We want to build a tracked, battery-driven robot that picks cherry tomatoes, with an arm and a gripper, for university horticulture groups and trial greenhouses. They'll run it in their own experiments, so they will hang their own tools on it, and they'll want to service it with hand tools. Reckon on 30 a year. It's a middle-priced machine: cost counts, but not ahead of a working week without faults.

The fruit is 20 to 40 mm across and hangs 0.5 to 1.5 m above the floor, up to 650 mm from the middle of the path. The gripper must never press harder than 12 N a finger, and should come back to the same spot within 2 mm. The arm has to carry 3 kg at its tool mount, gripper included, and the mount must be ISO 9409-1-50-4-M6. The vehicle may be 600 mm wide and 1.2 m long, must turn on the spot, and has to clear 50 mm of hose lying across the path. Between rows it should do 4.5 km/h. Keep it under 200 kg without fruit, for the trailer. It carries one of the growers' crates, 520 x 400 x 205 mm with stacking sockets underneath, holding up to 20 kg. Our customers' chargers are 48 V. A charge must last two hours at an average of 600 W, and one person must be able to swap the battery without tools. The place is damp and dusty and gets sprayed. Somebody at either end must be able to stop it, with drive power gone within a second.

We have the usual machine builder's shop: machining, sheet and tube work, welding and printing. Outside suppliers do castings, forgings, mouldings, extrusions, gears, coatings, electronics and standard drive parts.

## Design

Two things in the brief pull against each other: a path that allows 600 mm of width, and fruit spread over a metre of height. I settle the arm first, since it sets the height and the masses, and then fit the vehicle under it.

**A metre of height without a mast**

A flat arm on a lift would need 1 m of travel and a mast of over 1.5 m, and it still couldn't tilt the gripper to come in under a leaf. I take six axes on a fixed pedestal, with the shoulder at 1,006 mm, the middle of the fruit's band. The links are 266 and 324 mm, the wrist centre lies 160 mm from the flange, and the fruit sits 240 mm beyond that: 990 mm in all. The worst fruit is 650 mm out and 506 mm below the shoulder, so √(650² + 506²) = 824 mm away. With the gripper level, the wrist is then 564 mm from the shoulder, within its 590 mm. J2 stands right at its 135° limit there, so I tip the gripper down a little.

The shoulder's load case is the arm straight out. With my mass estimates (upper arm 1.5 kg, elbow 4, forearm 1, wrist 2.8, gripper 1, and 2 kg at the fingers) it is 9.81 × (0.20 + 1.06 + 0.43 + 1.79 + 0.88 + 1.98) = 62 N m. With the 3 kg at the flange itself it is 56 N m.

Planetary gears with 5 arcminutes of play would lose 1.5 mm sideways at the fingertips from J1 and 0.6 mm from the wrist, where no weight takes up the play, and that is the whole 2 mm. So every joint gets a 100:1 strain wave gear and an absolute encoder on its output. Using one size throughout would save parts, but two size 20 drives in the wrist weigh 1.5 kg more than size 14 and lift the shoulder's load to about 71 N m. Three sizes it is:

| Joints | Gear size | Needed, N m | Continuous / peak, N m |
|---|---|---|---|
| J1, J2 | 20 | J2: 62; J1 only accelerates | 64 / 107 |
| J3, J4 | 17 | 32; 12 | 48 / 70 |
| J5, J6 | 14 | J5: 12; J6 twists the fruit | 14 / 36 |

J2 is thin on continuous torque. Its peak leaves 45 N m for an inertia of about 4.4 kg m², so 10 rad/s², and it reaches 180°/s in 0.3 s. The gear's crossed roller bearing takes the tilting load.

I build each joint as a cartridge: cup, frameless motor, gear, holding brake, encoders and drive board, tested on the bench. A customer changes a whole joint with screws. Two cartridges enter each T-shaped housing at right angles. A wire tube through each joint takes the leads, which twist in it instead of bending.

Housings and links are hollow, curved and 4 mm thick. Thirty a year will not repay a die, and milling them from solid would cut most of the block away, so they are sand-cast in A356 round one core each and machined at their seats. Cups, plates and flanges are round, hence turned from 6061. The covers are printed in PA12. Each has a lip and a foam gasket, and an O-ring runs under each seam.

The pedestal is a 114.3 × 4 mm pipe. Beside its 44 mm cable port about 24,000 mm³ remain, so the peak 107 N m gives 4.5 MPa. Its size buys stiffness and room for cables.

**As wide as the path allows**

Two right-angle gearmotors stand back to back at the rear of the hull. Their gearboxes are 104 mm deep each, and the hull is 222 mm inside, which leaves 14 mm. Outside each wall comes a 138 mm bay for a 130 mm track, then a side plate. Over the axle bolts on one side and the lid hinges on the other it is 545 mm, and over the hoods on the cabinet's fan grilles 568 mm.

The electronics need a floor of 498 × 620 mm. With the crate crosswise behind that and the pedestal's 206 mm foot in front, the vehicle would still be 1,226 mm long. So the crate rides on the cabinet's lid, on four pegs in its stacking sockets, and the length is 1,034 mm from the tracks to the lid's pull. The battery goes low in the hull. The arm straight out shifts the centre of mass by 62 / (171 × 9.81) = 37 mm, and the tracks' outer edges are 248 mm from the middle.

Turning on the spot sizes the track drive. I take 191 kg (171 for the machine and 20 of fruit), 648 mm of track on the ground and 366 mm between tracks. At a friction of 0.7 each track pulls 0.7 × 1,874 × 648 / (4 × 366) = 581 N, which at the 137.5 mm pitch radius is 80 N m, plus rolling losses. The motor gives 95 N m rated and 145 peak at 30:1. On a floor with a friction of 1 the turn needs 114 N m plus losses, so it lives on the peak rating. A 40:1 gear would help, but it drops the speed to 3.9 km/h. At 30:1 the sprocket turns at 100 rpm and moves 864 mm a turn: 5.2 km/h.

Road wheels fixed to the hull would put a corner's load on whichever wheel meets a stone. I pair them in bogies that rock 5° each way, so one wheel can stand 7.8 mm above its partner. A bonded rubber bush is both pivot and spring, with no sliding bore for grit to wear. The bogie axles run right through the hull and are welded into both walls, which then take the load edgewise.

The hull is laser-cut S235, the frame 50 × 25 × 2 box tube, all welded. A welded frame scatters, so the folded deck has 1.5 mm of room behind each lip, slotted holes and peel-off shims. The wheels' bearings are bought sealed on both sides.

**Holding a tomato**

Fingers hinged 80 mm behind the fruit would each stand at 14.5° on a 40 mm tomato. The faces would splay 29° and press it toward the tips. Mine slide: one pinion of 9 mm pitch radius drives two racks on ball guides, so the fingers stay parallel and the force is the same anywhere in their 50 mm. The board cuts the motor off at 0.18 N m, and 0.18 / 0.009 / 2 = 10 N a finger. The silicone fingers are hollowed for the fruit and moulded as sleeves for printed carriers. The wrist's last joint twists the tomato off.

**Power, cables, stopping**

The pack is 48 V, 30 Ah: 1,440 Wh, or 2.4 h at 600 W. The worst draw is 30 + 30 + 25 + 1 + 5 = 91 A on a 100 A main fuse. A stop button sits on the front panel and another on the cabinet's back. Either makes the drives brake at once, and after 0.5 s two contactors in series cut them all. Logic stays on, so a joint's brake can be released by a held button.

The gripper's supply and camera lead run outside the arm in a hose, which is easy to change for another tool. The price is that J1, J4 and J6 are held to half a turn each way.

**Building and mending it**

The hull and frame are welded and coated first. Running gear, tracks and side plates follow, then drivers and battery tray, deck, pedestal and cabinet. The arm goes on module by module, then the gripper, its hose and the crate. Track tension is set from outside with the panels shut. For the battery, the crate comes off, the lid opens, two wing nuts release the hold-down, the leads unplug, and the 10.5 kg pack lifts out by its handle.

**Against the brief**

- Fruit height and distance: the farthest fruit is within reach. Clearance to vehicle and hose, low down and close in, is to be tested.
- Fruit size: met, from 11 mm between the closed hollows to 50 mm of opening. Finger force: 10 N of the 12 in a steady grip; the motors' spread and the knock on closing are to be tested.
- Return within 2 mm, and a week without faults: to be tested.
- Service with hand tools: met for joints, wheels and boards; bearings want a press. Wheels, idlers, bogies and final drives are therefore sold as spares with their bearings and bushes already pressed in. The track motors come out only upward, with arm, pedestal, cabinet and deck off: the deck needs a screwed cover over them, and the units there must move.
- ISO mount: met for screws, pin, inner recess and the 63 mm front. The wrist's end is 76 mm across, and a flange that wide throughout would be 13 mm too big for a tool that fits over it. Six M3 screws hold the flange by a 3 mm rim. Their low heads end 3.35 mm behind its face, and a tool may reach no farther over it than that. Cap heads would leave 2 mm, and M4 heads sunk in the face would cut into the 63 mm. 3 kg on it: to be tested, since J2 needs 56 to 62 of its 64 N m and the arm isn't weighed yet.
- Width 568 mm and length 1,034 mm: met.
- Hose clearance: met, 60 mm, set by the battery's tie rods. The floor itself is at 70.
- Speed: met, 5.2 km/h. Turning on the spot: met, above rated torque on a grippy floor.
- Mass: met on paper. I budget 150 kg, but the pieces add up to about 171. To be weighed.
- Crate: its 520 × 400 mm fit on the 629 × 507 mm lid. The pegs, 20 mm thick and 280 × 400 mm apart, are my guess at its sockets, whose size and places we must ask of you. Its 20 kg: to be tested, as I expect the lid to sag about 3 mm. Two hours at 48 V: met, 2.4 h when new, and until the pack has faded to 1,200 / 1,440 = 83%. Charging: open. The socket takes 60 V and 10 A; I still need your chargers' end voltage, current and plug.
- Battery swap without tools: met, though a full crate must be lifted off first.
- Stop at both ends: missed at the front, and too low at the back. Drive power is gone after 0.5 s, but the rear button sits at 565 mm, under the 600 of ISO 13850, and must change places with the microphone at 625. The front one lies between the tracks, only 165 mm above the floor. It must go up onto a post at a front corner of the deck, beside the arm's hanging cable and hose, where a standing person can hit it without stooping before the tracks; the post's height has to be worked out against the sweep of arm and hose.
- Spray, damp and dust: to be tested. The arm is sealed, but the hull has eight open 8 mm drains in its floor, which need baffles to keep splashes off the motor drivers, and the cabinet breathes through two filter grilles. Level spray would go straight into the grilles, so each has a printed hood, 35 mm deep, that opens downward. Past the grille it leaves the air 110 × (35 − 2.5 − 6) = 2,915 mm², against 2,880 in the grille's slots. The hoods may still cost some cooling, so the cabinet's temperature has to be tested with them on. The gripper's side plates have no windows. One plate serves both sides, so each would have holes standing empty: two screws fill the camera's holes in the near plate, and the camera's bracket covers the wires' hole in the far one. A rubber bush closes on the lead from the wrist. Its seams have no gaskets, though, and the fingers' notches open onto the ball guides, so the board has to be varnished and the guides stainless; the parts list says neither yet. Neither cabinet nor gripper should be hosed.
- Cost: not costed. The parts list has to be priced for 30 a year before release.

The spot I trust least is the hull wall at the rear bogie axle. Steering with all the weight on a ridge there, I estimate about 200 MPa against a yield of 235, and that needs a test with strain gauges. Fatigue of the axle's weld isn't in that figure and must be worked out first; the wall may need a thicker ring there.

The model you'll find below doesn't have either stop button in its raised place yet. I won't release it for building until both are drawn in, along with the deck's cover over the track motors and the drains' baffles.

design.py (build123d, millimetres) builds the pieces and their assembly, and ends with product, the parts list, where each made piece names the folder of its shop programs. Its other words: bodies: what moves as one, the first standing still; joins: how the copies of a body hold; joints: a tree, each at 0 in the pose drawn; flexible: thin and springy; stops: copies that meet at the end of a range; couples: gears, screws, belts and cables; rolls: how it runs on the floor; cables: drawn only; order: each copy with the way it comes from, and how far; show: about six seconds of the product at work; along: threaded on before the wire is fixed; carries: the load of its use; yearly: how many are made in a year; spec: the ratings, loads, sizes and flows of such a product; drives: what moves each axis; tools: tool points with their payload. Part 1 of 6:

FILE: design.py
"""Tracked cherry tomato picker: a six-axis arm with a two-finger gripper on a rubber-tracked battery vehicle."""

import math
from bisect import bisect
from collections import defaultdict
from contextlib import contextmanager
from dataclasses import dataclass
from functools import cache
from itertools import accumulate

from build123d import *


# ---------------------------------------------------------------- stock and threads
THIN, PANEL, SHEET, PLATE, BEARER, LUG, FLANGE, SLAB = 1.52, 1.9, 3.04, 4.76, 7.94, 9.53, 12.7, 19.05
FLOOR_T, DECK_T = 2.28, 2.66
EDGE_BREAK = 0.3  # on the cut edges of sheet that a hand meets; they are drawn square
PITCH = {3: 0.5, 4: 0.7, 5: 0.8, 6: 1, 8: 1.25, 10: 1.5, 12: 1.75}
CLEAR = {3: 3.4, 4: 4.5, 5: 5.5, 6: 6.6, 8: 9, 10: 11}
CAP_HEAD = {3: (5.5, 2.5), 4: (7, 3), 6: (10, 5), 8: (13, 6), 10: (16, 8)}  # ISO 4762: across, key
BUTTON_HEAD = {3: (5.7, 1.65, 2), 4: (7.6, 2.2, 2.5), 5: (9.5, 2.75, 3), 6: (10.5, 3.3, 4), 8: (14, 4.4, 5)}  # ISO 7380: across, high, key
HEXAGON = {3: (5.5, 2, 2.4), 4: (7, 2.8, 3.2), 6: (10, 4, 5.2), 8: (13, 5.3, 6.8), 10: (16, 6.4, 8.4)}  # across flats, head, nut
SUNK_HEAD = 2.24  # ISO 10642: across, in diameters
LOCK_NUT = {3: 4, 4: 5, 6: 7}  # height
STANDOFF_D = {3: 4.2, 4: 7.1}
CLINCH_SHANK, RIVET_NUT_D, RIVET_NUT_L, LOCK_WASHER = 5.4, 7, 9, 0.5  # CLINCH M4, rivet nut M5, DIN 6798 M4
BEARINGS = {"6700": (10, 11.8, 15, 4), "6701": (12, 14.2, 18, 4), "6702": (15, 17.2, 21, 4), "6803": (17, 19.9, 26, 5), "6804": (20, 23.8, 32, 7), "6805": (25, 28.8, 37, 7),
            "6001": (12, 17.1, 28, 8), "6004": (20, 27, 42, 12), "6005": (25, 32, 47, 12)}  # bore, inner ring, outside, width

# ---------------------------------------------------------------- frame, hull and deck
DECK_Z, FRAME_W, FRAME_L = 395, 504, 930
RAIL_W, RAIL_H, RAIL_WALL, RAIL_R = 25, 50, 2, 4
FRAME_TOP = DECK_Z - DECK_T
FRAME_Z = FRAME_TOP - RAIL_H
CROSS_Y = 285  # front face of the cross rail
LIP_H, LIP_W, LIP_SCREW_DROP, LIP_SCREW_X, LIP_SCREW_YS = 27, 304, 17, 122, (45, 255, 675, 885)
LIP_GAP, LIP_SLOT, FLOAT = 1.5, 9, 3  # room for the welded frame's scatter: behind each lip, along its screws' slots, and across the deck's holes
DECK_W, DECK_L = FRAME_W + 2 * LIP_GAP, FRAME_L + 2 * LIP_GAP  # between the lips
HULL_W, HULL_Y, HULL_Z = 228, 18, 70
HULL_X, HULL_L, HULL_INSIDE, FLOOR_Z = HULL_W / 2, FRAME_L - 2 * HULL_Y, HULL_W - 2 * SHEET, HULL_Z + FLOOR_T
PANEL_W, PANEL_H, PANEL_Z, PANEL_WINDOW = 196, 244, 216, (166, 224)
GASKET_T, GASKET_GAP, BEAD = 3, 2, 3  # foam under the panels, free and squeezed; sealant round the cabinet's foot
PANEL_Y = HULL_Y - GASKET_GAP
DRAIN_D, DRAINS = 8, [(x, y) for x in (-80, 80) for y in (55, 300, 695, 870)]
PANEL_SCREWS = [(x, PANEL_Z + z) for x in (-90, 90) for z in (-110, 110)]
METER_AT, METER_WINDOW = (-29, 302), (34, 20)
STOP_AT, DATA_AT, CHARGE_AT, POWER_AT, LEAD_AT = (33, 165), (36, 237), (32, 278), (56, 298), (-68, 312)
CAMERA_AT, CAMERA_HOLES, LENS_D = (-33, 166), (62, 30), 14
DRIVER_AT, DRIVER_SIZE = (52, 170), (86, 150, 42)
BATTERY_SIZE, BATTERY_Y, TRAY_Z, TRAY_H, ROD_Y, ROD_L = (170, 270, 200), 490, 137, 30, 152, 295  # the tray lies above the rear bogies' axle
TRAY_SCREWS = [(0, -ROD_Y + 45), (0, ROD_Y - 45)]
TRAY_SEAT, TRAY_ARCH = 30, (160, 38)  # the width of a tray bearer, and the opening in its web
HATCH, HATCH_R = (196, 330), 12

# ---------------------------------------------------------------- running gear
TRACK_X, TRACK_W, TRACK_PITCH, SPROCKET_TEETH, STRAIGHT_LINKS = 183, 130, 72, 12, 9
WHEEL_R, CARCASS, LUG_H, HORN_H, TOOTH_H, HORN_GAP = 128, 17, 20, 18, 16, 46
AXLE_Z, IDLER_Y = WHEEL_R + CARCASS + LUG_H, 78
WHEELBASE = STRAIGHT_LINKS * TRACK_PITCH
SPROCKET_Y = IDLER_Y + WHEELBASE
SIDE_X = 2 * TRACK_X - HULL_X  # inner face of the side plate
SPAN = SIDE_X - HULL_X
BOGIE_YS, PIVOT_Z, STOP_Z, ROAD_PITCH, ROCK = (275, 515), 122, 168, 90, 5
PIVOTS = [(y, PIVOT_Z) for y in BOGIE_YS]
STAYS = [*((y, STOP_Z) for y in BOGIE_YS), (395, 210)]
STAY_D, PIVOT_D, PIVOT_SHOULDER, THRUST_D = 16, 20, 25, 48
BUSH_SLEEVE, BUSH_RUBBER, BUSH_D, BUSH_OVER, BUSH_L, SHELL_L, RUBBER_L = 24, 34, 38, 0.06, 57, 55, 51  # the outsides and lengths of sleeve, rubber and shell
ROAD_D, ROAD_HUB_D, ROAD_W, BOGIE_GAP = 76, 60, HORN_GAP - 3, HORN_GAP - 1
IDLER_HUB_D, IDLER_HUB_L, IDLER_FLANGE, IDLER_BCD, IDLER_WINDOWS = 56, 70, (84, 24), 72, (154, 64)
ROAD_Z = AXLE_Z - WHEEL_R + ROAD_D / 2
SPACER_D, LUG_SIZE, LUG_Y, JACK_X, JACK_L = 25, (30, 36), 36, 17, 55
SPANNER_WINDOW = (120, 60)  # in the side plate, beside the jack screw and its lock nut
BLOCK_ENDS, BLOCK_H, DRAW_THREAD = (-36, 42), 24, 23  # the tension block, behind and before the idler's axle
DRAW_X = HULL_INSIDE / 2 - FLANGE / 2
TAKE_UP, SLACKEN = 10, 17  # the idler's travel, forward and back
CARRIER_D, CARRIER_BCD, CARRIER_PILOT, CARRIER_L, CARRIER_FLANGE = 136, 84, 56, 56, 8  # its flange reaches over both bulkheads, so the hull wall is not bent
SEAT_Z, HUB_L, HUB_D, HUB_SPIGOT, SPOKE = 59, 40, 56, 45, 16  # the sprocket's hub, from the hull wall, and its spokes
GEARBOX, TRACK_MOTOR_SIZE = (120, 120, 104), (100, 120)
BULKHEAD_H, BULKHEAD_RIM, BULKHEAD_Y = 180, 35, 63  # one on each side of the gearboxes
# DIN 6885: shaft, wide, high, deep, straight length, middle
KEYS = {"gearbox": (24, 8, 7, 4, 42, -40), "sprocket": (25, 8, 7, 4, 28, SEAT_Z + HUB_L / 2 - 0.5)}
CLIP_GROOVE, CLIP_W, CLIP_RIM = 23.9, 1.3, 3.25  # DIN 471 25 x 1.2

# ---------------------------------------------------------------- pedestal, cabinet and crate
POST_Y, POST_D, POST_WALL, BASE_Z = 163, 114.3, 4, 786
FOOT_D, FOOT_BCD, TOP_D, PORT_D, PORT_Z, WAY_D = 206, 184, 140, 44, 684, 60
PORT_HOSE_X, PORT_CABLE_X, ARM_CABLE_D = -7, 10, 10
TOP_T, TOP_BORE, TOP_THREAD, TOP_DOWEL = 18, 90, 11, 9  # the top plate, faced after welding
POST_Z = DECK_Z + PLATE
POST_L = BASE_Z - TOP_T - POST_Z
GUSSET, GUSSET_ANGLES = (43, 72), (30, 150, 210, 330)
CAB_W, CAB_L, CAB_H, CAB_Y, CAB_FLANGE = 498, 620, 324, 610, 22
CAB_SCREW_X, CAB_SCREW_YS = 236, (360, 610, 860)
LID_W, LID_L, LID_H = 507, 629, 24
LID_LIP, LID_PULL = 8, (120, 22)  # the lip along its free edge
LID_Z = DECK_Z + CAB_H + THIN
HINGE_YS, HINGE_PITCH, HINGE_DROP, HINGE_RISE = (385, 535, 685, 835), 40, 22, 11
HINGE_X, HINGE_Z = -LID_W / 2 - 7, LID_Z - LID_H - 1
START_AT, GROMMET_AT, FAN_AT = (183, 235), (-232, 30), (228, 175)  # along the wall, above the deck
BUTTON_HOLE = 19.2
FAN, FAN_T, FAN_HOLES, FILTER_T, GUARD_T = 92, 25, 82.5, 6, 1.5
HOOD, HOOD_TOP, HOOD_T, HOOD_EAR, HOOD_HOLES = (110, 124, 35), 54, 2.5, 3, (128, 80)  # wide inside, high and deep; its top is measured from the fan's middle
SCREEN_AT, SCREEN_CUT, SCREEN_HOLES, SPEAKER_AT, MIC_AT = (0, 175), (244, 176), (264, 150), (185, 230), (-185, 230)
REAR_STOP_AT, RELEASE_AT = (-185, 170), (185, 170)
UNIT_SIZES = {"Arm controller": (100, 330, 220), "Converter 24 V": (74, 74, 32), "Converter 12 V": (74, 74, 32), "Fuse block": (70, 80, 34), "Drive fuse block": (70, 80, 34),
              "Safety relay": (45, 70, 100), "Contactor": (50, 50, 66)}
UNITS = {"Arm controller": [(-168, 600)], "Converter 24 V": [(172, 385)], "Converter 12 V": [(172, 505)], "Fuse block": [(172, 625)], "Drive fuse block": [(90, 790)],
         "Safety relay": [(-168, 838)], "Contactor": [(172, 735), (172, 830)]}  # places on the deck
FOOT_REACH, GROMMET_D = 8, 8
STOP_BOARD, STOP_BOARD_AT, BOARD_T, BOARD_MARGIN, STANDOFF_L = (100, 70), (-40, 790), 1.6, 4, 12
CRATE, CRATE_TAPER, CRATE_R = (400, 520, 205), 11, 40
PEG_AT, PEG_D, PEG_H = (140, 200), 20, 10  # pegs in the crate's stacking sockets
RETAINER_AT, RETAINER_POST, RETAINER_FLAT, RETAINER_L, RETAINER_LEAN, RETAINER_TURN = (223, 266), 24, 2.5, 82, 35, 36

# ---------------------------------------------------------------- arm
SHOULDER_RISE, UPPER_ARM, FOREARM, WRIST_REACH = 220, 266, 324, 160
SWING, LEAN, BEND, ROLL, WRIST_BEND, TWIST = 24, 63, 83, 18, 101, -32
WALL, RING_L, CAP_SLOPE, CAP_LIP, CAP_FLANGE = 4, 13, 28, 6, 3.5
CAP_SCREW_INSET, WELL_D, WELL_BOSS, WELL_SEAT, WELL_SILL = 6.5, 6.2, 9.5, 3, 8  # the caps' screw wells open outward above the sill, so no feather edge stands there
CUP_FLANGE, PLATE_TOP, CASE_H, OUT_FLANGE, WEB, BRAKE_H, BOARD_POSTS = 3, 6, 17, 3, 7, 11, 13
GEAR_PILOT, BRAKE_PILOT, POST_PILOT, SEAL_W, HUB_SEAT, THIN_BEARING = 4, 1.5, 1, 4, 4.5, 4
WAVE_GAP, WAVE_T, WAVE_PRESS, PIN, PIN_L = 1, 0.3, 0.2, 3, 14  # the motor bearings' spring washer, and the joints' dowels
PIN_HEAD, PIN_HEAD_D = 4, 2.99  # the dowels' diamond heads, which slide into the gears
BEARING_TOP, SEAL_Z, CLAMP_SUNK, CLAMP_GAP = 4, 5.5, 3, 0.1  # the front motor bearing stands proud of its seat by the gap, so that its clamp ring grips it
SNAP_GROOVES, SNAP_RIM = {25: 24, 20: 19.2, 17: 16.4}, 1.75  # flat wire snap rings, by their shafts
SEAM_CORD, GLAND, GLAND_W = 2, 3.5, 2.4  # the O-ring under each seam; its gland is that much wider than the gear
FOAM_W, FOAM_T, FOAM_GAP, SPIGOT = 2.8, 2, 1.4, 2.5  # the covers' gaskets, wide, free and squeezed, and the depth of the lip behind them
LOOM_D, TOOL_LOOM_D, LINER_T, BUNG_L, BUNG_COLLAR = 6.5, 4, 0.3, 8, 1.2  # the bundles of leads, the wire tubes' liners, and the bushes that grip the leads
SOCKET_X, SOCKET_H, EAR_Y, EAR_T, EAR_H, SADDLE_T, TIE_Z, TIE_W = 10, 7, -9.2, 2.4, 14.5, 4.5, 10.5, 2.5  # a drive's bus sockets and its loom saddle, from the screw between them
BAND_W, SEAM, FLAT, LEAD_ANGLE, RATIO = 11, 0.5, 0.6, 150, 100
GLUE, SLIP, PRESS, TIGHT, STOCK = 0.04, 0.04, 0.01, 0.02, 2  # PRESS: bearing rings between shoulders; TIGHT: dowels, and the idlers' outer rings, which turn under load in aluminium


@dataclass(frozen=True)
class Size:
    """One size of joint. Levels run along its axis from the housing's face, positive toward the link."""
    gear: int  # size of the strain wave gear
    radius: float  # of the housing
    legs: tuple  # from the crossing of the module's axes to its short and its long face
    gear_d: float
    gear_screws: int
    gear_h: float
    out_d: float
    out_bcd: float
    out_screws: int
    spline_d: float
    stator: tuple  # outside, bore, length
    bearing: str
    shaft_bore: float
    seal_d: float
    tip_seal: tuple  # on the shaft's tip: bore, outside
    tube_d: float
    tube_bearing: str
    pilot_d: float
    disc_r: float  # of the link's round cap
    watts: int
    torque: tuple  # continuous and peak, N m, as the gear allows
    speed: int
    grams: tuple  # gear, motor, brake

    gear_bcd = property(lambda s: s.gear_d - 6)
    cup_d = property(lambda s: s.stator[0] + 6)
    brake_d = property(lambda s: s.stator[0] - 2)
    brake_bcd = property(lambda s: s.stator[0] - 12)
    shaft_d = property(lambda s: BEARINGS[s.bearing][0])
    bearing_d = property(lambda s: BEARINGS[s.bearing][2])
    seat_d = property(lambda s: s.bearing_d - PRESS)
    journal_d = property(lambda s: s.shaft_d + PRESS)
    bearing_w = property(lambda s: BEARINGS[s.bearing][3])
    neck_d = property(lambda s: BEARINGS[s.tube_bearing][0])  # both ends of the wire tube
    hub_d = property(lambda s: s.shaft_d + 4)
    disc_screw = property(lambda s: s.out_bcd / 2 + 5.5)
    gear_top = property(lambda s: PLATE_TOP + s.gear_h)
    reach = property(lambda s: s.gear_top + OUT_FLANGE)
    clamp_d = property(lambda s: s.bearing_d + 18)
    clamp_bcd = property(lambda s: s.bearing_d + 9)
    tube_bore = property(lambda s: s.neck_d - 2)
    front = property(lambda s: BEARING_TOP - s.bearing_w)  # rear face of the front bearing
    plate_end = property(lambda s: s.front - CLAMP_SUNK)  # rear face of the adapter plate
    rear = property(lambda s: s.plate_end - s.stator[2] - 2)  # front face of the rear bearing
    floor = property(lambda s: s.rear - s.bearing_w - WAVE_GAP - 1.5)
    brake_end = property(lambda s: s.floor - BRAKE_H)
    hub_end = property(lambda s: s.brake_end - HUB_SEAT - THIN_BEARING)
    board = property(lambda s: s.brake_end - BOARD_POSTS)
    tube_ends = property(lambda s: (s.board + 0.5, s.reach + 4))
    mouth = property(lambda s: s.board - BOARD_T - SOCKET_H)  # of the bus sockets


LARGE = Size(20, 50, (55, 116), 90, 12, 30, 72, 62, 16, 51, (70, 42, 24), "6805", 17, 32, (20, 26), 16, "6702", 28, 43, 300, (64, 107), 180, (810, 390, 210))
MEDIUM = Size(17, 44, (55, 102), 80, 12, 27, 62, 54, 16, 43, (60, 36, 20), "6804", 15, 26, (17, 23), 14, "6701", 26, 38, 200, (48, 70), 180, (560, 240, 150))
SMALL = Size(14, 39, (65, 102), 70, 8, 24, 52, 44, 8, 36, (50, 30, 18), "6803", 12, 23, (14, 22), 11, "6700", 24, 33, 80, (14, 36), 200, (410, 150, 110))
LEG_STEP, DISC_H, DISC_LIP = 1.5, 5, 5
SHOULDER_CUP, ELBOW_CUP, WRIST_CUP = 127, 117, 121  # the links' outer faces, from the arm's plane
# x along the link, y0 to y1 along its joint's axis, half width, fullness
UPPER_ROWS = ((0, 70, 124, 48, 4), (35, 71, 124, 46, 4), (85, 76, 123, 37, 3.4), (140, 77, 120, 33, 3.2), (190, 74, 117, 34, 3.4), (235, 70, 114, 40, 4), (266, 69, 114, 42, 4))
FORE_ROWS = ((96, -44, 44, 44, 2), (122, -44.5, 48, 44.5, 2.2), (148, -44, 61, 44, 2.4), (170, -27, 74, 40, 2.8), (200, 38, 90, 31, 3.4),
             (245, 62, 108, 28, 3.6), (290, 69, 117, 32, 4), (324, 69, 118, 33, 4))
HATCH_X, HATCH_SLOPE, HATCH_STEP, HATCH_BORE, HATCH_RIM = 168, 20, 39, 60, (39, 36.5)  # the forearm's screw hatch
BASE_D, BASE_SKIRT, BASE_BCD, BASE_FOOT, BASE_ROOM, BASE_POCKET = 140, 46, 120, 16, 96, 14.29
BASE_H = SHOULDER_RISE - LARGE.legs[1] - BAND_W - SEAM
RECESS, RECESS_Z, RECESS_FLOOR, SOCKET_Z, SOCKET_HOLES = (50, 52), 41, 57, 31, 38
END_D, END_TOP, END_ROOM, END_FLAT, END_FLAT_Z, END_SCREW_R, END_PORT_Z = 76, 50, 54, 34.5, 30, 34.75, 43
KEYPAD_ANGLE, USB_ANGLE, M8_ANGLES, END_SCREW_ANGLES, LED_ANGLE = 302, 238, (-13, 13), (30, 60, 120, 150, 180, 270), 90
END_FLOOR, END_SEAT, END_SEAT_Z, DISC_GASKET, DISC_GAP = 38, 59, 48, 1, 0.8  # the room's floor, and the seat and thickness of the flange's gasket, free and squeezed
USB_Z, USB_BEZEL, USB_BODY, USB_MOUTH = 40.3, (16, 11, 0.8), (13.3, 5.9, 9.2), (12.5, 5.1, 9)  # USB type A
USB_POCKET = (USB_BODY[0] + 0.3, USB_BODY[1] + 0.3, USB_BODY[2] + 0.3)
LED_LEADS = (LED_ANGLE - 1.5, LED_ANGLE + 1.5)
HOSE_D, TIES = 12, {"Upper arm tie": (UPPER_ROWS, 44, (130, 0), (0, 0, 1)), "Forearm tie": (FORE_ROWS, 51, (78, 38), (1, 2, 0))}  # link, station of 90, the hose's place and way
LIGHT_D, LIGHT_W = 85, 12
TOOL_Z, TOOL_RIM = WRIST_REACH - SMALL.legs[1], END_TOP + 3  # the flange's face, and the front of the rim that its screws hold
TOOL_BCD, TOOL_D, TOOL_PILOT, TOOL_RECESS, DOWEL = 50, 63, 31.5, 6, 6  # ISO 9409-1-50-4-M6
TOOL_BOARD_D, TOOL_BOARD_Z, TOOL_BOARD_BCD, TOOL_POST_ANGLE, TOOL_BOARD_HOLE = 44, 42, 32, 35, 16
TOOL_BOARD_TOP, BUS_ANGLE, BUS_SOCKET, BUS_PLUG_L = TOOL_BOARD_Z + BOARD_T, 196, (4, 9, 7), 6  # its bus socket, high, wide and long, and the plug's grip

# ---------------------------------------------------------------- gripper: z from the tool flange, x the way the fingers open
GRIP_H, GRIP_W, ADAPTER_L, ADAPTER_SCREW_X = 74, 50, 16, 30
GRIP_SCREWS = [(x, z) for x in (-23, 23) for z in (94, 154)]
MOTOR_Z, MOTOR_D, MOTOR_L, MOTOR_HOLES, MOTOR_SHAFT = 156, 28, 64, 22, 6
MODULE, PINION_TEETH, BACKLASH, RACK_Z, RACK_T, RACK_W, RACK_ENDS = 1, 18, 0.2, 172, 8, 16, (-28, 18)
PINION_R = MODULE * PINION_TEETH / 2
GUIDE_RAIL, GUIDE_PITCH, CARRIAGE, CARRIAGE_HOLES, CARRIAGE_THREAD = (55, 9, 6.5), 20, (29, 20, 10), (10, 15), 3  # MGN9C ball guide
GUIDE_X, GUIDE_Y, GUIDE_Z, CARRIAGE_X = 9.5, 13.5, RACK_Z - CARRIAGE[2], 2
GUIDE_SCREWS = [(GUIDE_X + k * GUIDE_PITCH, GUIDE_Y) for k in (-1, 0, 1)]
RACK_SCREWS, RACK_SCREW_Y = [CARRIAGE_X + way * CARRIAGE_HOLES[0] / 2 for way in (-1, 1)], GUIDE_Y + CARRIAGE_HOLES[1] / 2
COVER_SCREWS = ((27, -2), (-27, 2))
COVER_Z, SEAT_TOP, NOSE_Z, FINGER_TIP, FINGER_W = RACK_Z + RACK_T + 0.3, 190, 200, 260, 18
RACK_SCREW_SEAT = SEAT_TOP - 0.5  # the screws end clear of the floor of the carriage's holes
JAW_X, JAW_OPEN, FINGER_ROOT, FINGER_SCREWS = 5, 25, 30, ((20, 195), (28, 195))
BLADE, BLADE_W = ((13.5, SEAT_TOP), (32, SEAT_TOP), (32, NOSE_Z + 1), (16, 250), (13.5, 250)), 8  # the carrier's core inside the finger
FRUIT_Z, HOLLOW_R, HOLLOW_X = 240, 16, 10.3  # the hollow that cups the fruit
GRIP_BOARD, GRIP_BOARD_AT = (56, 56), (14, 54)
WIRE_HOLE, HOSE_END, HOSE_GRIP = (8, 100), (-6, 56), 6
EYE_Z, EYE_X, EYE_HOLES = 124, 22, 16  # the picking camera looks over the gripper's upper edge, from the far side
EYE_BACK, EYE_UP, EYE_RISE, EYE_TILT, EYE_TURN = 8, 10, 25, 20, 15  # its seat on the bracket

UP, DOWN = (Align.CENTER, Align.CENTER, Align.MIN), (Align.CENTER, Align.CENTER, Align.MAX)


# ================================================================ features
def sin(a):
    return math.sin(math.radians(a))


def cos(a):
    return math.cos(math.radians(a))


def polar(r, a, z=0):
    return (r * cos(a), r * sin(a), z)


def ring_of(d, n, z=0, start=None):
    """Points on a bolt circle, the first half a step from the x axis."""
    return [polar(d / 2, (180 / n if start is None else start) + k * 360 / n, z) for k in range(n)]


def corners(w, h, at=(0, 0)):
    return [(at[0] + x * w / 2, at[1] + y * h / 2) for x in (-1, 1) for y in (-1, 1)]


def facing(origin, z, x=None):
    """A place whose z axis points the given way."""
    return Plane(origin, x_dir=x, z_dir=z).location


def block(x0, x1, y0, y1, z0, z1, mode=Mode.ADD):
    with Locations((x0, y0, z0)):
        Box(x1 - x0, y1 - y0, z1 - z0, align=Align.MIN, mode=mode)


def drill(places, d, depth):
    with Locations(*places):
        Cylinder(d / 2, depth, align=DOWN, mode=Mode.SUBTRACT)


def tap(places, d, depth):
    """Blind tapped holes, drilled two pitches deeper than the thread."""
    drill(places, d, depth)
    drill(places, d - PITCH[d], depth + 2 * PITCH[d])


def boss(places, d, height):
    with Locations(*places):
        Cylinder(d / 2, height, align=UP)


def outline(profile):
    """(radius, z) corners of a half section given as (diameter, z) or (diameter, z, chamfer)."""
    points, out = [(p[0] / 2, p[1]) for p in profile], []
    for k, (p, given) in enumerate(zip(points, profile)):
        if len(given) < 3:
            out.append(p)
            continue
        for q in (points[k - 1], points[(k + 1) % len(points)]):
            f = given[2] / math.dist(p, q)
            out.append((p[0] + (q[0] - p[0]) * f, p[1] + (q[1] - p[1]) * f))
    return out


def turned(profile, mode=Mode.ADD):
    """Revolves a half section about z."""
    with BuildSketch(Plane.XZ, mode=Mode.PRIVATE) as half:
        Polygon(*outline(profile), align=None)
    revolve(half.sketch, Axis.Z, mode=mode)


@cache
def revolved(*profile):
    with BuildPart(mode=Mode.PRIVATE) as part:
        turned(profile)
    return part.part.solid()


def tube_profile(outside, bore, z0, z1):
    return [(bore, z0), (outside, z0), (outside, z1), (bore, z1)]


def holes(points, d):
    with Locations(*[tuple(p[:2]) for p in points]):
        Circle(d / 2, mode=Mode.SUBTRACT)


def oval(a, b, mode=Mode.ADD):
    return Circle(a, mode=mode) if a == b else Ellipse(a, b, mode=mode)


def flange(corner, inward, rising, width, height, t):
    """A flange bent at an inside radius of one thickness; corner is the middle of the line where the outer faces would meet."""
    r, mid = 2 * t, 1 - math.sqrt(0.5)
    with BuildSketch(Plane(corner, x_dir=inward, z_dir=Vector(inward).cross(Vector(rising))), mode=Mode.PRIVATE) as leg:
        with BuildLine():
            ThreePointArc((r, 0), (r * mid, r * mid), (0, r))
            Polyline((0, r), (0, height), (t, height), (t, r))
            ThreePointArc((t, r), (t + t * mid, t + t * mid), (r, t))
            Line((r, t), (r, 0))
        make_face()
    extrude(leg.sketch, amount=width / 2, both=True)


def flatted(d, z0, z1):
    """Cuts a bore with one flat, for a shaft end of diameter d."""
    with BuildSketch(Plane.XY.offset(z0), mode=Mode.PRIVATE) as bore:
        Circle((d + SLIP) / 2)
        with Locations((d / 2 - FLAT + SLIP / 2, 0)):
            Rectangle(d, d, align=(Align.MIN, Align.CENTER), mode=Mode.SUBTRACT)
    extrude(bore.sketch, amount=z1 - z0, mode=Mode.SUBTRACT)


def key_socket(across, top, depth):
    with BuildSketch(Plane.XY.offset(top), mode=Mode.PRIVATE) as socket:
        RegularPolygon(across / 2, 6, major_radius=False)
    extrude(socket.sketch, amount=-depth, mode=Mode.SUBTRACT)


def hexagon(across, z0, z1):
    with BuildSketch(Plane.XY.offset(z0), mode=Mode.PRIVATE) as flats:
        RegularPolygon(across / 2, 6, major_radius=False)
    extrude(flats.sketch, amount=z1 - z0)


def section(x, y0, y1, z0, z1, n, slope):
    """The outline across X at x, y0 to y1 wide and z0 to z1 high. n: 2 an ellipse, 4 nearly square. Both halves lean in from z = 0 by slope, the draft."""
    y, half, edges = (y0 + y1) / 2, (y1 - y0) / 2, []
    for high in (z1, z0):
        lean = slope * abs(high)
        turns = [k * math.pi / 400 for k in range(401)]
        rise = [abs(math.sin(t)) ** (2 / n) if 0 < k < 400 else 0 for k, t in enumerate(turns)]
        fine = [Vector(x, y + (half - lean * r) * math.copysign(abs(math.cos(t)) ** (2 / n), math.cos(t)), high * r) for t, r in zip(turns, rise)]
        run = [0, *accumulate((b - a).length for a, b in zip(fine, fine[1:]))]
        spots = [(bisect(run, s := run[-1] * k / 12) - 1, s) for k in range(1, 12)]
        points = [fine[0], *(fine[i] + (fine[i + 1] - fine[i]) * ((s - run[i]) / (run[i + 1] - run[i])) for i, s in spots), fine[-1]]
        ways = [Vector(0, -lean, way * high).normalized() * (run[-1] / 12) for way in (1, -1)]
        edges.append(Edge.make_spline(points, ways, parameters=list(range(13)), scale=False))
    return Wire(edges)


def evenly(rows, count=16):
    """Rows at even steps, on curves that pass through the given ones and never overshoot them."""
    steps = [b[0] - a[0] for a, b in zip(rows, rows[1:])]
    rates = [[(v - u) / h for u, v in zip(a, b)] for a, b, h in zip(rows, rows[1:], steps)]
    slopes = [rates[0], *([2 * p * q / (p + q) if p * q > 0 else 0 for p, q in zip(a, b)] for a, b in zip(rates, rates[1:])), rates[-1]]
    out = []
    for i in range(count):
        s, k = i * sum(steps) / (count - 1), 0
        while k < len(steps) - 1 and s > steps[k]:
            s, k = s - steps[k], k + 1
        t, h = s / steps[k], steps[k]
        out.append([(1 + 2 * t) * (1 - t) ** 2 * a + t * (1 - t) ** 2 * h * p + t * t * (3 - 2 * t) * b + t * t * (t - 1) * h * q
                    for a, b, p, q in zip(rows[k], rows[k + 1], slopes[k], slopes[k + 1])])
    return out


@cache
def beam(rows, wall=0.0):
    """A smooth solid along X through rows (x, y0, y1, half width, fullness); with wall, the room inside it."""
    rows, wires = evenly(rows), []
    for k, (x, y0, y1, half, n) in enumerate(rows):
        a, b = rows[max(k - 1, 0)], rows[min(k + 1, len(rows) - 1)]
        steep = [math.hypot(1, (b[i] - a[i]) / (b[0] - a[0])) for i in (1, 2, 3)]
        wires.append(section(x, y0 + wall * steep[0], y1 - wall * steep[1], wall * steep[2] - half, half - wall * steep[2], n, 0.035 * min(1, n - 2)))
    return Solid.make_loft(wires)


# ================================================================ standard parts
@cache
def make_cap_screw(d, length):
    head, key = CAP_HEAD[d]
    with BuildPart() as part:
        turned([(0, -length), (d, -length, 0.1 * d), (d, 0), (head, 0), (head, d, 0.1 * d), (0, d)])
        key_socket(key, d, 0.55 * d)
    return part.part


@cache
def make_button_screw(d, length):
    head, high, key = BUTTON_HEAD[d]
    with BuildPart() as part:
        with BuildSketch(Plane.XZ):
            with BuildLine():
                Polyline((0.7 * key, high), (0, high), (0, -length), (0.4 * d, -length), (d / 2, 0.1 * d - length), (d / 2, 0), (head / 2, 0), (head / 2, 0.15 * high))
                RadiusArc((head / 2, 0.15 * high), (0.7 * key, high), -0.6 * head)
            make_face()
        revolve(axis=Axis.Z)
        key_socket(key, high, 0.6 * high)
    return part.part


@cache
def make_sunk_screw(d, length):
    with BuildPart() as part:
        turned([(0, -length), (d, -length, 0.1 * d), (d, (1 - SUNK_HEAD) * d / 2), (SUNK_HEAD * d, 0), (0, 0)])
        key_socket(BUTTON_HEAD[d][2], 0, 0.4 * d)
    return part.part


@cache
def make_hex_bolt(d, length):
    with BuildPart() as part:
        turned([(0, -length), (d, -length, 0.6), (d, 0), (0, 0)])
        hexagon(HEXAGON[d][0], 0, HEXAGON[d][1])
    return part.part


@cache
def make_nut(d):
    with BuildPart() as part:
        hexagon(HEXAGON[d][0], 0, HEXAGON[d][2])
        Hole(d / 2)
    return part.part


@cache
def make_lock_nut(d):
    across, _, high = HEXAGON[d]
    with BuildPart() as part:
        hexagon(across, 0, high)
        turned([(0, high), (0.94 * across, high), (0.8 * across, LOCK_NUT[d]), (0, LOCK_NUT[d])])
        Hole(d / 2)
    return part.part


@cache
def make_rivet_nut():  # Its bulge behind the tube's wall is left out
    with BuildPart() as part:
        turned(tube_profile(RIVET_NUT_D, 5, -RIVET_NUT_L, 0))
    return part.part


@cache
def make_lock_washer():  # Its teeth are left out
    with BuildPart() as part:
        turned(tube_profile(8, 4.3, 0, LOCK_WASHER))
    return part.part


@cache
def make_circlip(groove, width):
    with BuildPart() as part:
        turned(tube_profile(groove + 2 * width, groove, 0.05 - CLIP_W, -0.05))
        block(0, 20, -1.5, 1.5, -CLIP_W, 0, Mode.SUBTRACT)
    return part.part


@cache
def make_tapping_screw(length):
    with BuildPart() as part:
        turned([(0, -length), (0.6, -length), (2.9, 2.3 - length), (2.9, 0), (5.5, 0), (5.5, 1.4), (3.6, 2.4), (0, 2.4)])
        with Locations((0, 0, 2.4), Pos(0, 0, 2.4) * Rot(0, 0, 90)):
            Box(2.8, 0.7, 1.3, align=DOWN, mode=Mode.SUBTRACT)
    return part.part


@cache
def make_wing_nut():
    with BuildPart() as part:
        turned([(0, 0), (12, 0), (9.6, 7.8), (0, 7.8)])
        with BuildSketch(Plane.XZ):
            Polygon((4, 1.2), (11.4, 7.2), (15, 13.8), (10.2, 15.6), (4, 7.8), align=None)
            mirror(about=Plane.YZ)
        extrude(amount=1.2, both=True)
        Hole(3)
    return part.part


@cache
def make_rod(d, length):
    with BuildPart() as part:
        turned([(0, -length), (d, -length, 0.5), (d, 0, 0.5), (0, 0)])
    return part.part


@cache
def make_dowel(d, length):
    with BuildPart() as part:
        turned([(0, 0), (d, 0, min(d / 10, 0.5)), (d, length, min(d / 10, 0.5)), (0, length)])
    return part.part


@cache
def make_diamond_pin():
    """Its head bears on two lands across the radius: the gear's pilot centres, and the pin only clocks."""
    neck = PIN_L - PIN_HEAD
    with BuildPart() as part:
        turned([(0, 0), (PIN, 0, 0.3), (PIN, neck), (PIN_HEAD_D, neck), (PIN_HEAD_D, PIN_L, 0.3), (0, PIN_L)])
        with BuildSketch(Plane.XY.offset(neck)):
            Circle(PIN)
            Polygon((1.1, 0), (0, 2), (-1.1, 0), (0, -2), align=None, mode=Mode.SUBTRACT)
        extrude(amount=PIN_HEAD, mode=Mode.SUBTRACT)
    return part.part


@cache
def make_standoff(d):
    with BuildPart() as part:
        turned(tube_profile(STANDOFF_D[d], d, 0, STANDOFF_L))
    return part.part


def ball_track(name, grow):
    _, land, _, width = BEARINGS[name]
    return [(land + grow + ridge, width * share) for ridge, share in ((0, 0), (0, 0.3), (1.4, 0.5), (0, 0.7), (0, 1))]


@cache
def make_inner_ring(name):
    bore, _, _, width = BEARINGS[name]
    with BuildPart() as part:
        turned([(bore, 0), *ball_track(name, 0), (bore, width)])
    return part.part


@cache
def make_outer_ring(name):
    _, _, outside, width = BEARINGS[name]
    with BuildPart() as part:
        turned([(outside, 0, 0.3), (outside, width, 0.3), *ball_track(name, 0.1)[::-1]])
    return part.part


@cache
def make_key(which):
    _, wide, high, _, long, _ = KEYS[which]
    with BuildPart() as part:
        with BuildSketch():
            SlotCenterToCenter(long, wide)
        extrude(amount=high)
    return part.part


@cache
def make_panel_nut(d):
    with BuildPart() as part:
        hexagon(d + 4, 0, 3)
        Hole(d / 2)
    return part.part


@cache
def make_panel_fitting(d, front, high, hollow=0):
    """A switch or socket for a round hole: its face on z = 0, its threaded barrel and terminals below."""
    with BuildPart() as part:
        turned([(0, -24), (d - 3, -24), (d - 3, -14), (d, -14), (d, 0), (front, 0), (front, high, 0.8), (0, high)])
        if hollow:
            drill([(0, 0, high)], hollow, high - 0.5)
    return part.part


@cache
def make_button_cap():
    with BuildPart() as part:
        turned([(0, 0.5), (13, 0.5), (13, 2.5, 0.5), (0, 2.5)])
    return part.part


@cache
def make_stop_button():
    with BuildPart() as part:
        turned([(0, -38), (20, -38), (20, -14), (22, -14), (22, 0), (28, 0), (28, 6), (18, 6), (18, 12), (30, 12), (30, 19), (24, 23), (0, 24)])
    return part.part


@cache
def make_unit(size):
    """A cased electrical unit with a foot at each end and ribs on top."""
    w, l, h = size
    with BuildPart() as part:
        Box(w, l, h, align=UP)
        fillet(part.edges().filter_by(Axis.Z), 4)
        Box(w - 16, l + 4 * FOOT_REACH, 2, align=UP)
        with Locations((0, 0, h)), GridLocations(w / 6, 0, 5, 1):
            Box(w / 14, l, 4, align=DOWN, mode=Mode.SUBTRACT)
        drill([(0, y, 2) for y in unit_feet(size)], CLEAR[4], 2)
    return part.part


def unit_feet(size):
    return (-size[1] / 2 - FOOT_REACH, size[1] / 2 + FOOT_REACH)


# ================================================================ hull and frame
def rail(length, mitred):
    """A length of the frame's box tube along x, its outer face toward -y."""
    with BuildSketch(Plane.YZ, mode=Mode.PRIVATE) as tube:
        RectangleRounded(RAIL_W, RAIL_H, RAIL_R)
        RectangleRounded(RAIL_W - 2 * RAIL_WALL, RAIL_H - 2 * RAIL_WALL, RAIL_R - RAIL_WALL, mode=Mode.SUBTRACT)
    extrude(tube.sketch, amount=length / 2, both=True)
    for end in (-1, 1) if mitred else ():
        split(bisect_by=Plane((end * (length - RAIL_W) / 2, 0, 0), z_dir=(end, 1, 0)), keep=Keep.BOTTOM)


def lip_screws(xs):
    return [facing((x, -RAIL_W / 2, RAIL_H / 2 + DECK_T - LIP_SCREW_DROP), (0, -1, 0)) for x in xs]


@cache
def make_side_rail():
    with BuildPart() as part:
        rail(FRAME_L, True)
        drill(lip_screws([y - FRAME_L / 2 for y in LIP_SCREW_YS]), RIVET_NUT_D, RAIL_WALL + 1)
        drill([(way * (y - FRAME_L / 2), (FRAME_W - RAIL_W) / 2 - CAB_SCREW_X, RAIL_H / 2) for y in CAB_SCREW_YS for way in (-1, 1)], RIVET_NUT_D, RAIL_WALL + 1)
    return part.part


@cache
def make_end_rail():
    with BuildPart() as part:
        rail(FRAME_W, True)
        drill(lip_screws((-LIP_SCREW_X, LIP_SCREW_X)), RIVET_NUT_D, RAIL_WALL + 1)
    return part.part


@cache
def make_cross_rail():
    with BuildPart() as part:
        rail(FRAME_W - 2 * RAIL_W, False)
        drill([(0, 0, -RAIL_H / 2 + RAIL_WALL + 1)], 4.5, RAIL_WALL + 1)  # vent for welding
    return part.part


def axle_holes(pivot_d):
    """The holes that hull wall and side plate share, in (y, z)."""
    with Locations((IDLER_Y + (SLACKEN - TAKE_UP) / 2, AXLE_Z)):
        SlotCenterToCenter(SLACKEN + TAKE_UP, CLEAR[10], mode=Mode.SUBTRACT)
    holes(PIVOTS, pivot_d)
    holes(STAYS, CLEAR[8])


@cache
def make_hull_wall():
    """x along the vehicle, y up; notched for the rails."""
    with BuildPart() as part:
        with BuildSketch():
            with Locations((FRAME_L / 2, HULL_Z)):
                Rectangle(FRAME_L - 2 * RAIL_W, FRAME_TOP - HULL_Z, align=(Align.CENTER, Align.MIN))
                Rectangle(HULL_L, FRAME_Z - HULL_Z, align=(Align.CENTER, Align.MIN))
            with Locations((CROSS_Y - 0.2, FRAME_Z)):
                Rectangle(RAIL_W + 0.4, 2 * RAIL_H, align=Align.MIN, mode=Mode.SUBTRACT)
            axle_holes(PIVOT_SHOULDER + 0.3)
            holes([(SPROCKET_Y, AXLE_Z)], CARRIER_PILOT + 0.3)
            holes([(SPROCKET_Y + y, AXLE_Z + z) for y, z, _ in ring_of(CARRIER_BCD, 4)], CLEAR[8])
        extrude(amount=SHEET)
    return part.part


DRIVER_POSTS = [(side * DRIVER_AT[0], DRIVER_AT[1] + y) for side in (-1, 1) for y in unit_feet(DRIVER_SIZE)]
DECK_NUTS = [(x, y + foot) for name, points in UNITS.items() for x, y in points for foot in unit_feet(UNIT_SIZES[name])]


@cache
def make_hull_floor():
    with BuildPart() as part:
        with BuildSketch():
            with Locations((0, FRAME_L / 2)):
                Rectangle(HULL_INSIDE, HULL_L)
            holes(DRIVER_POSTS, STANDOFF_D[4])
            holes(DRAINS, DRAIN_D)
            holes([(0, BATTERY_Y + y) for y in (-ROD_Y, ROD_Y)], CLEAR[6])
        extrude(amount=FLOOR_T)
    return part.part


@cache
def make_end_plate(front):
    with BuildPart() as part:
        with BuildSketch():
            with Locations((0, FLOOR_Z)):
                Rectangle(HULL_INSIDE, FRAME_Z - FLOOR_Z, align=(Align.CENTER, Align.MIN))
            with Locations((0, PANEL_Z)):
                RectangleRounded(*PANEL_WINDOW, 8, mode=Mode.SUBTRACT)
            holes(PANEL_SCREWS, 4)
            if front:
                holes([(side * DRAW_X, AXLE_Z) for side in (-1, 1)], CLEAR[6])  # for the draw screws
        extrude(amount=PLATE)
    return part.part


@cache
def make_bulkhead():  # Ties the hull walls together where the sprockets pull on them
    with BuildPart() as part:
        with BuildSketch(), Locations((0, FLOOR_Z + BULKHEAD_H / 2)):
            Rectangle(HULL_INSIDE, BULKHEAD_H)
            RectangleRounded(HULL_INSIDE - 2 * BULKHEAD_RIM, BULKHEAD_H - 2 * BULKHEAD_RIM, 20, mode=Mode.SUBTRACT)
        extrude(amount=SHEET)
    return part.part


@cache
def make_panel_gasket():
    with BuildPart() as part:
        with BuildSketch():
            with Locations((0, PANEL_Z)):
                RectangleRounded(PANEL_W, PANEL_H, 6)
                RectangleRounded(*PANEL_WINDOW, 8, mode=Mode.SUBTRACT)
            holes(PANEL_SCREWS, CLEAR[4])
        extrude(amount=GASKET_T)
    return part.part


@cache
def make_bearer():  # Takes the pedestal's bolts, and is welded from below between the hull walls
    with BuildPart() as part:
        with BuildSketch():
            with Locations((0, (RAIL_W + CROSS_Y) / 2 - POST_Y)):
                Rectangle(HULL_INSIDE, CROSS_Y - RAIL_W)
            holes([(0, 0)], 2 * WAY_D)
            holes(ring_of(FOOT_BCD, 6, start=0), 8)
        extrude(amount=BEARER)
    return part.part


def hull_panel():
    with Locations((0, PANEL_Z)):
        RectangleRounded(PANEL_W, PANEL_H, 6)
    holes(PANEL_SCREWS, CLEAR[4])
    holes([CAMERA_AT], LENS_D + 1)
    holes(corners(*CAMERA_HOLES, CAMERA_AT), CLEAR[3])


@cache
def make_switch_panel():
    with BuildPart() as part:
        with BuildSketch():
            hull_panel()
            with Locations(METER_AT):
                Rectangle(METER_WINDOW[0] + 0.4, METER_WINDOW[1] + 0.4, mode=Mode.SUBTRACT)
            holes([(METER_AT[0] + x, METER_AT[1]) for x in (-23, 23)], CLEAR[3])
            holes([STOP_AT], 22.3)
            holes([DATA_AT], 16.2)
            holes([CHARGE_AT, POWER_AT, LEAD_AT], 12.2)
        extrude(amount=PANEL)
    return part.part


@cache
def make_rear_panel():
    with BuildPart() as part:
        with BuildSketch():
            hull_panel()
        extrude(amount=PANEL)
    return part.part


@cache
def make_voltmeter():
    with BuildPart() as part:
        Box(54, 26, 14, align=DOWN)
        Box(*METER_WINDOW, PANEL + 1, align=UP)
        drill([(x, 0, 0) for x in (-23, 23)], 3, 7)
    return part.part


@cache
def make_travel_camera():
    with BuildPart() as part:
        Box(CAMERA_HOLES[0] + 10, CAMERA_HOLES[1] + 10, 26, align=DOWN)
        fillet(part.edges().filter_by(Axis.Z), 4)
        boss([(0, 0, 0)], LENS_D, PANEL + 1)
        drill([(0, 0, PANEL + 1)], LENS_D - 4, 1)
        drill(corners(*CAMERA_HOLES), 3, 7)
    return part.part


@cache
def make_tray_bearer():  # Carries the battery's tray, and ties the hull walls together
    """Its top face is z = 0."""
    high, (wide, rise) = TRAY_Z - FLOOR_Z, TRAY_ARCH
    with BuildPart() as part:
        block(-HULL_INSIDE / 2, HULL_INSIDE / 2, -TRAY_SEAT / 2, TRAY_SEAT / 2 - 2 * PANEL, -PANEL, 0)
        flange((0, TRAY_SEAT / 2, 0), (0, -1, 0), (0, 0, -1), HULL_INSIDE, high, PANEL)
        with BuildSketch(Plane.XZ), Locations((0, -high)):
            RectangleRounded(wide, 2 * rise, 20)
        extrude(amount=TRAY_SEAT, both=True, mode=Mode.SUBTRACT)
        drill([(0, 0, 0)], CLINCH_SHANK, PANEL)
    return part.part


@cache
def make_battery_tray():
    w, l, bend = BATTERY_SIZE[0] + 2 * THIN + 4, BATTERY_SIZE[1] + 2 * THIN + 4, 2 * THIN
    with BuildPart() as part:
        Box(w - 2 * bend, l - 2 * bend, THIN, align=UP)
        for way in (-1, 1):
            flange((way * w / 2, 0, 0), (-way, 0, 0), (0, 0, 1), l - 2 * bend, TRAY_H, THIN)
            flange((0, way * l / 2, 0), (0, -way, 0), (0, 0, 1), w - 2 * bend, TRAY_H, THIN)
        drill([(x, y, THIN) for x, y in TRAY_SCREWS], CLEAR[4], THIN)
    return part.part


@cache
def make_battery():
    w, l, h = BATTERY_SIZE
    with BuildPart() as part:
        Box(w, l, h, align=UP)
        fillet(part.edges().filter_by(Axis.Z), 8)
        block(-15, 15, -l / 2, l / 2, 0, 4, Mode.SUBTRACT)
        block(-7.5, 7.5, -60, 60, h, h + 34)  # handle, over the centre of mass
        block(-7.5, 7.5, -48, 48, h, h + 24, Mode.SUBTRACT)
        block(35, 71, 70, 110, h, h + 18)  # keyed power socket
    return part.part


@cache
def make_hold_down():
    with BuildPart() as part:
        with BuildSketch():
            RectangleRounded(40, 2 * ROD_Y + 22, 6)
            RectangleRounded(18, 126, 2, mode=Mode.SUBTRACT)  # for the battery's handle
            holes([(0, -ROD_Y), (0, ROD_Y)], CLEAR[6])
        extrude(amount=PLATE)
    return part.part


# ================================================================ running gear
def track_stations(phase):
    """Places on the track's inner face at each pitch: x across, y along, z outward."""
    step, out = 360 / SPROCKET_TEETH, []
    for half in (Pos(), Pos(0, WHEELBASE, 0) * Rot(180, 0, 0)):
        out += [half * Pos(0, (k + phase) * TRACK_PITCH, WHEEL_R) for k in range(STRAIGHT_LINKS)]
        out += [half * Pos(0, WHEELBASE, 0) * Rot(-(k + phase) * step, 0, 0) * Pos(0, 0, WHEEL_R) for k in range(SPROCKET_TEETH // 2)]
    return out

@cache
def make_track():
    edge = TRACK_W / 2
    with BuildPart(mode=Mode.PRIVATE) as link:
        with BuildSketch(Plane.XY.offset(CARCASS - 5)):
            Polygon((9, -17), (22, -32), (edge, -32), (edge, 32), (22, 32), (9, 17), align=None)
        with BuildSketch(Plane.XY.offset(CARCASS + LUG_H)):
            Polygon((15, -11), (26, -23), (edge - 4, -23), (edge - 4, 23), (26, 23), (15, 11), align=None)
        loft(ruled=True)
        with BuildSketch(Plane.YZ.offset(HORN_GAP / 2)):
            Polygon((-16, 2), (-6, -HORN_H), (6, -HORN_H), (16, 2), align=None)
        extrude(amount=10)  # guide horn
        mirror(about=Plane.YZ)
    with BuildPart() as part:
        with BuildSketch(Plane.YZ):
            with Locations((WHEELBASE / 2, 0)):
                SlotCenterToCenter(WHEELBASE, 2 * (WHEEL_R + CARCASS))
                SlotCenterToCenter(WHEELBASE, 2 * WHEEL_R, mode=Mode.SUBTRACT)
        extrude(amount=edge, both=True)
        with Locations(*track_stations(0.5)):
            add(link.part)
        with Locations(*[at * Pos(0, 0, -3) for at in track_stations(0)]):
            Box(FLANGE + 4, 26, CARCASS + 6, align=UP, mode=Mode.SUBTRACT)
    return part.part


@cache
def make_sprocket():
    with BuildSketch(mode=Mode.PRIVATE) as windows:
        Circle(WHEEL_R - SPOKE)
        Circle(HUB_D / 2 + SPOKE, mode=Mode.SUBTRACT)
        with PolarLocations(WHEEL_R / 2, SPROCKET_TEETH // 2):
            Rectangle(WHEEL_R, SPOKE, mode=Mode.SUBTRACT)
        fillet(windows.vertices(), 8)
    with BuildPart() as part:
        with BuildSketch():
            Circle(WHEEL_R)
            with PolarLocations(WHEEL_R, SPROCKET_TEETH):
                Polygon((-2, -13), (TOOTH_H, -6), (TOOTH_H, 6), (-2, 13), align=None)
            add(windows.sketch, mode=Mode.SUBTRACT)
            holes([(0, 0)], HUB_SPIGOT + 0.3)
        extrude(amount=FLANGE)
    return part.part


SPROCKET_Z, HUB_END = SPAN / 2 - FLANGE / 2, SEAT_Z + HUB_L
SPROCKET_HUB = [(KEYS["sprocket"][0], SEAT_Z), (HUB_SPIGOT, SEAT_Z, 1), (HUB_SPIGOT, SPROCKET_Z + FLANGE), (HUB_D, SPROCKET_Z + FLANGE), (HUB_D, HUB_END, 1), (KEYS["sprocket"][0], HUB_END)]


@cache
def make_sprocket_hub():
    d, wide, high, deep = KEYS["sprocket"][:4]
    with BuildPart() as part:
        turned(SPROCKET_HUB)
        block(0, d / 2 + high - deep + 0.3, -wide / 2, wide / 2, SEAT_Z, HUB_END, Mode.SUBTRACT)
    return part.part


@cache
def make_idler():  # Two of these discs fill the gap between the track's horns, and run beside its sprocket holes
    with BuildPart() as part:
        with BuildSketch():
            Circle(WHEEL_R)
            holes(ring_of(IDLER_WINDOWS[0], 6, start=0), IDLER_WINDOWS[1])
            holes([(0, 0)], IDLER_HUB_D + 0.3)
            holes(ring_of(IDLER_BCD, 6), CLEAR[6])
        extrude(amount=LUG)
    return part.part


# Hub and axle are drawn about the track's middle. The axle's collar spaces the inner rings, and the outer seat is 0.3 deeper than its ring needs, so the bolt through the axle clamps nothing through the balls.
IDLER_END, IDLER_COLLAR, IDLER_SEAT = IDLER_HUB_L / 2, IDLER_HUB_L / 2 - BEARINGS["6004"][3], BEARINGS["6004"][2] - TIGHT
IDLER_HUB = [(37, -IDLER_COLLAR), (IDLER_SEAT, -IDLER_COLLAR), (IDLER_SEAT, -IDLER_END, 0.5), (IDLER_HUB_D, -IDLER_END, 1), (IDLER_HUB_D, -IDLER_FLANGE[1] / 2), (IDLER_FLANGE[0], -IDLER_FLANGE[1] / 2, 0.5),
             (IDLER_FLANGE[0], IDLER_FLANGE[1] / 2, 0.5), (IDLER_HUB_D, IDLER_FLANGE[1] / 2), (IDLER_HUB_D, IDLER_END, 1), (IDLER_SEAT, IDLER_END, 0.5), (IDLER_SEAT, IDLER_COLLAR - 0.3), (37, IDLER_COLLAR - 0.3)]
HALF_AXLE = [(SPACER_D, IDLER_COLLAR), (20 + PRESS, IDLER_COLLAR), (20 + PRESS, IDLER_END - 1), (19.8, IDLER_END), (19.8, SPAN / 2 - 0.5, 0.5), (CLEAR[10], SPAN / 2 - 0.5, 0.5)]
IDLER_AXLE = [(d, -z, *edge) for d, z, *edge in HALF_AXLE[::-1]] + HALF_AXLE
PIVOT_STEP, PIVOT_END = TRACK_X - BUSH_L / 2 - SHEET, SIDE_X - 0.5
HALF_PIVOT = [(PIVOT_SHOULDER, PIVOT_STEP, 0.3), (PIVOT_D - 0.1, PIVOT_STEP), (PIVOT_D - 0.1, PIVOT_END, 1), (0, PIVOT_END)]
BOGIE_AXLE = [(d, -z, *edge) for d, z, *edge in HALF_PIVOT[::-1]] + HALF_PIVOT
STAY = [(0, 0), (STAY_D, 0, 0.5), (STAY_D, SPAN, 0.5), (0, SPAN)]
ROAD_COLLAR = ROAD_W / 2 - BEARINGS["6001"][3]
ROAD_AXLE = [(0, -BOGIE_GAP / 2), (12 + PRESS, -BOGIE_GAP / 2, 0.4), (12 + PRESS, -ROAD_COLLAR), (16, -ROAD_COLLAR), (16, ROAD_COLLAR), (12 + PRESS, ROAD_COLLAR), (12 + PRESS, BOGIE_GAP / 2, 0.4), (0, BOGIE_GAP / 2)]
ROAD_HUB = [(23, -ROAD_COLLAR), (28 - PRESS, -ROAD_COLLAR), (28 - PRESS, -ROAD_W / 2, 0.4), (ROAD_HUB_D, -ROAD_W / 2, 0.8), (ROAD_HUB_D, ROAD_W / 2, 0.8), (28 - PRESS, ROAD_W / 2, 0.4), (28 - PRESS, ROAD_COLLAR), (23, ROAD_COLLAR)]
CARRIER = [(41, 12), (47 - PRESS, 12), (47 - PRESS, -SHEET, 0.4), (CARRIER_PILOT, -SHEET, 0.5), (CARRIER_PILOT, 0), (CARRIER_D, 0, 0.5), (CARRIER_D, CARRIER_FLANGE, 0.5),
           (62, CARRIER_FLANGE), (62, CARRIER_L, 1), (47 - PRESS, CARRIER_L, 0.4), (47 - PRESS, CARRIER_L - 12), (41, CARRIER_L - 12)]
SHAFT_START, SHAFT_END = -70, HUB_END - 0.5
DRIVE_SHAFT = [(0, SHAFT_START), (24 - SLIP, SHAFT_START, 1), (24 - SLIP, -SHEET), (25 + PRESS, 0.4 - SHEET), (25 + PRESS, CARRIER_L), (31, CARRIER_L), (31, SEAT_Z), (25 - SLIP, SEAT_Z), (25 - SLIP, SHAFT_END, 0.5), (0, SHAFT_END)]


def end_taps(z0, z1, d, depth):
    tap([(0, 0, z1), facing((0, 0, z0), (0, 0, -1))], d, depth)


@cache
def make_idler_axle():
    with BuildPart() as part:
        turned(IDLER_AXLE)
    return part.part


@cache
def make_idler_hub():
    with BuildPart() as part:
        turned(IDLER_HUB)
        drill(ring_of(IDLER_BCD, 6, IDLER_FLANGE[1] / 2), CLEAR[6], IDLER_FLANGE[1])
    return part.part


@cache
def make_bogie_axle():
    """It runs through both hull walls, so they take the bogies' load edgewise. It ends short of each side plate, whose screw clamps spacer, washers and bush against its shoulder."""
    with BuildPart() as part:
        turned(BOGIE_AXLE)
        end_taps(-PIVOT_END, PIVOT_END, 8, 19)
    return part.part


@cache
def make_stay():
    with BuildPart() as part:
        turned(STAY)
        end_taps(0, SPAN, 8, 19)
    return part.part


IDLER_SPACER, BOGIE_SPACER = (SPACER_D, 20, SPAN / 2 - IDLER_END), (PIVOT_SHOULDER, PIVOT_D + 1, (SPAN - BUSH_L) / 2 - SHEET)


@cache
def make_spacer(outside, bore, length):
    with BuildPart() as part:
        turned(tube_profile(outside, bore, 0, length))
    return part.part


@cache
def make_road_axle():
    with BuildPart() as part:
        turned(ROAD_AXLE)
        drill([(0, 0, BOGIE_GAP / 2)], 6, BOGIE_GAP)
    return part.part


@cache
def make_road_wheel():
    with BuildPart() as part:
        turned(ROAD_HUB)
    return part.part


@cache
def make_tyre():  # Vulcanised onto its hub; it bears on both sides of the track's sprocket holes
    half = ROAD_W / 2 - 1
    with BuildPart() as part:
        turned([(ROAD_HUB_D, -half), (ROAD_D - 0.4, -half), (ROAD_D, 0), (ROAD_D - 0.4, half), (ROAD_HUB_D, half)])
    return part.part


STOP_HOLE = round(STAY_D + 4 * (STOP_Z - PIVOT_Z) * sin(ROCK / 2), 1)


@cache
def make_bogie_plate():  # The stay in its upper hole ends its rocking
    wheels = [(x * ROAD_PITCH / 2, ROAD_Z - PIVOT_Z) for x in (-1, 1)]
    foot, half, top = ROAD_Z - PIVOT_Z - 13, ROAD_PITCH / 2 + 20, STOP_Z - PIVOT_Z + 22
    with BuildPart() as part:
        with BuildSketch() as face:
            Polygon((-half, foot), (half, foot), (18, top), (-18, top), align=None)
            fillet(face.vertices(), 10)
            holes([(0, 0)], BUSH_D)
            holes([(0, STOP_Z - PIVOT_Z)], STOP_HOLE)
            holes(wheels, CLEAR[6])
        extrude(amount=PLATE)
    return part.part


@cache
def make_bush_outer():  # The steel shell, on which both bogie plates are pressed
    with BuildPart() as part:
        turned([(BUSH_RUBBER, -SHELL_L / 2), (BUSH_D + BUSH_OVER, -SHELL_L / 2, 0.3), (BUSH_D + BUSH_OVER, SHELL_L / 2, 0.3), (BUSH_RUBBER, SHELL_L / 2)])
    return part.part


@cache
def make_bush_rubber():
    with BuildPart() as part:
        turned(tube_profile(BUSH_RUBBER, BUSH_SLEEVE + 0.1, -RUBBER_L / 2, RUBBER_L / 2))
    return part.part


@cache
def make_bush_inner():
    with BuildPart() as part:
        turned(tube_profile(BUSH_SLEEVE, PIVOT_D, -BUSH_L / 2, BUSH_L / 2))
    return part.part
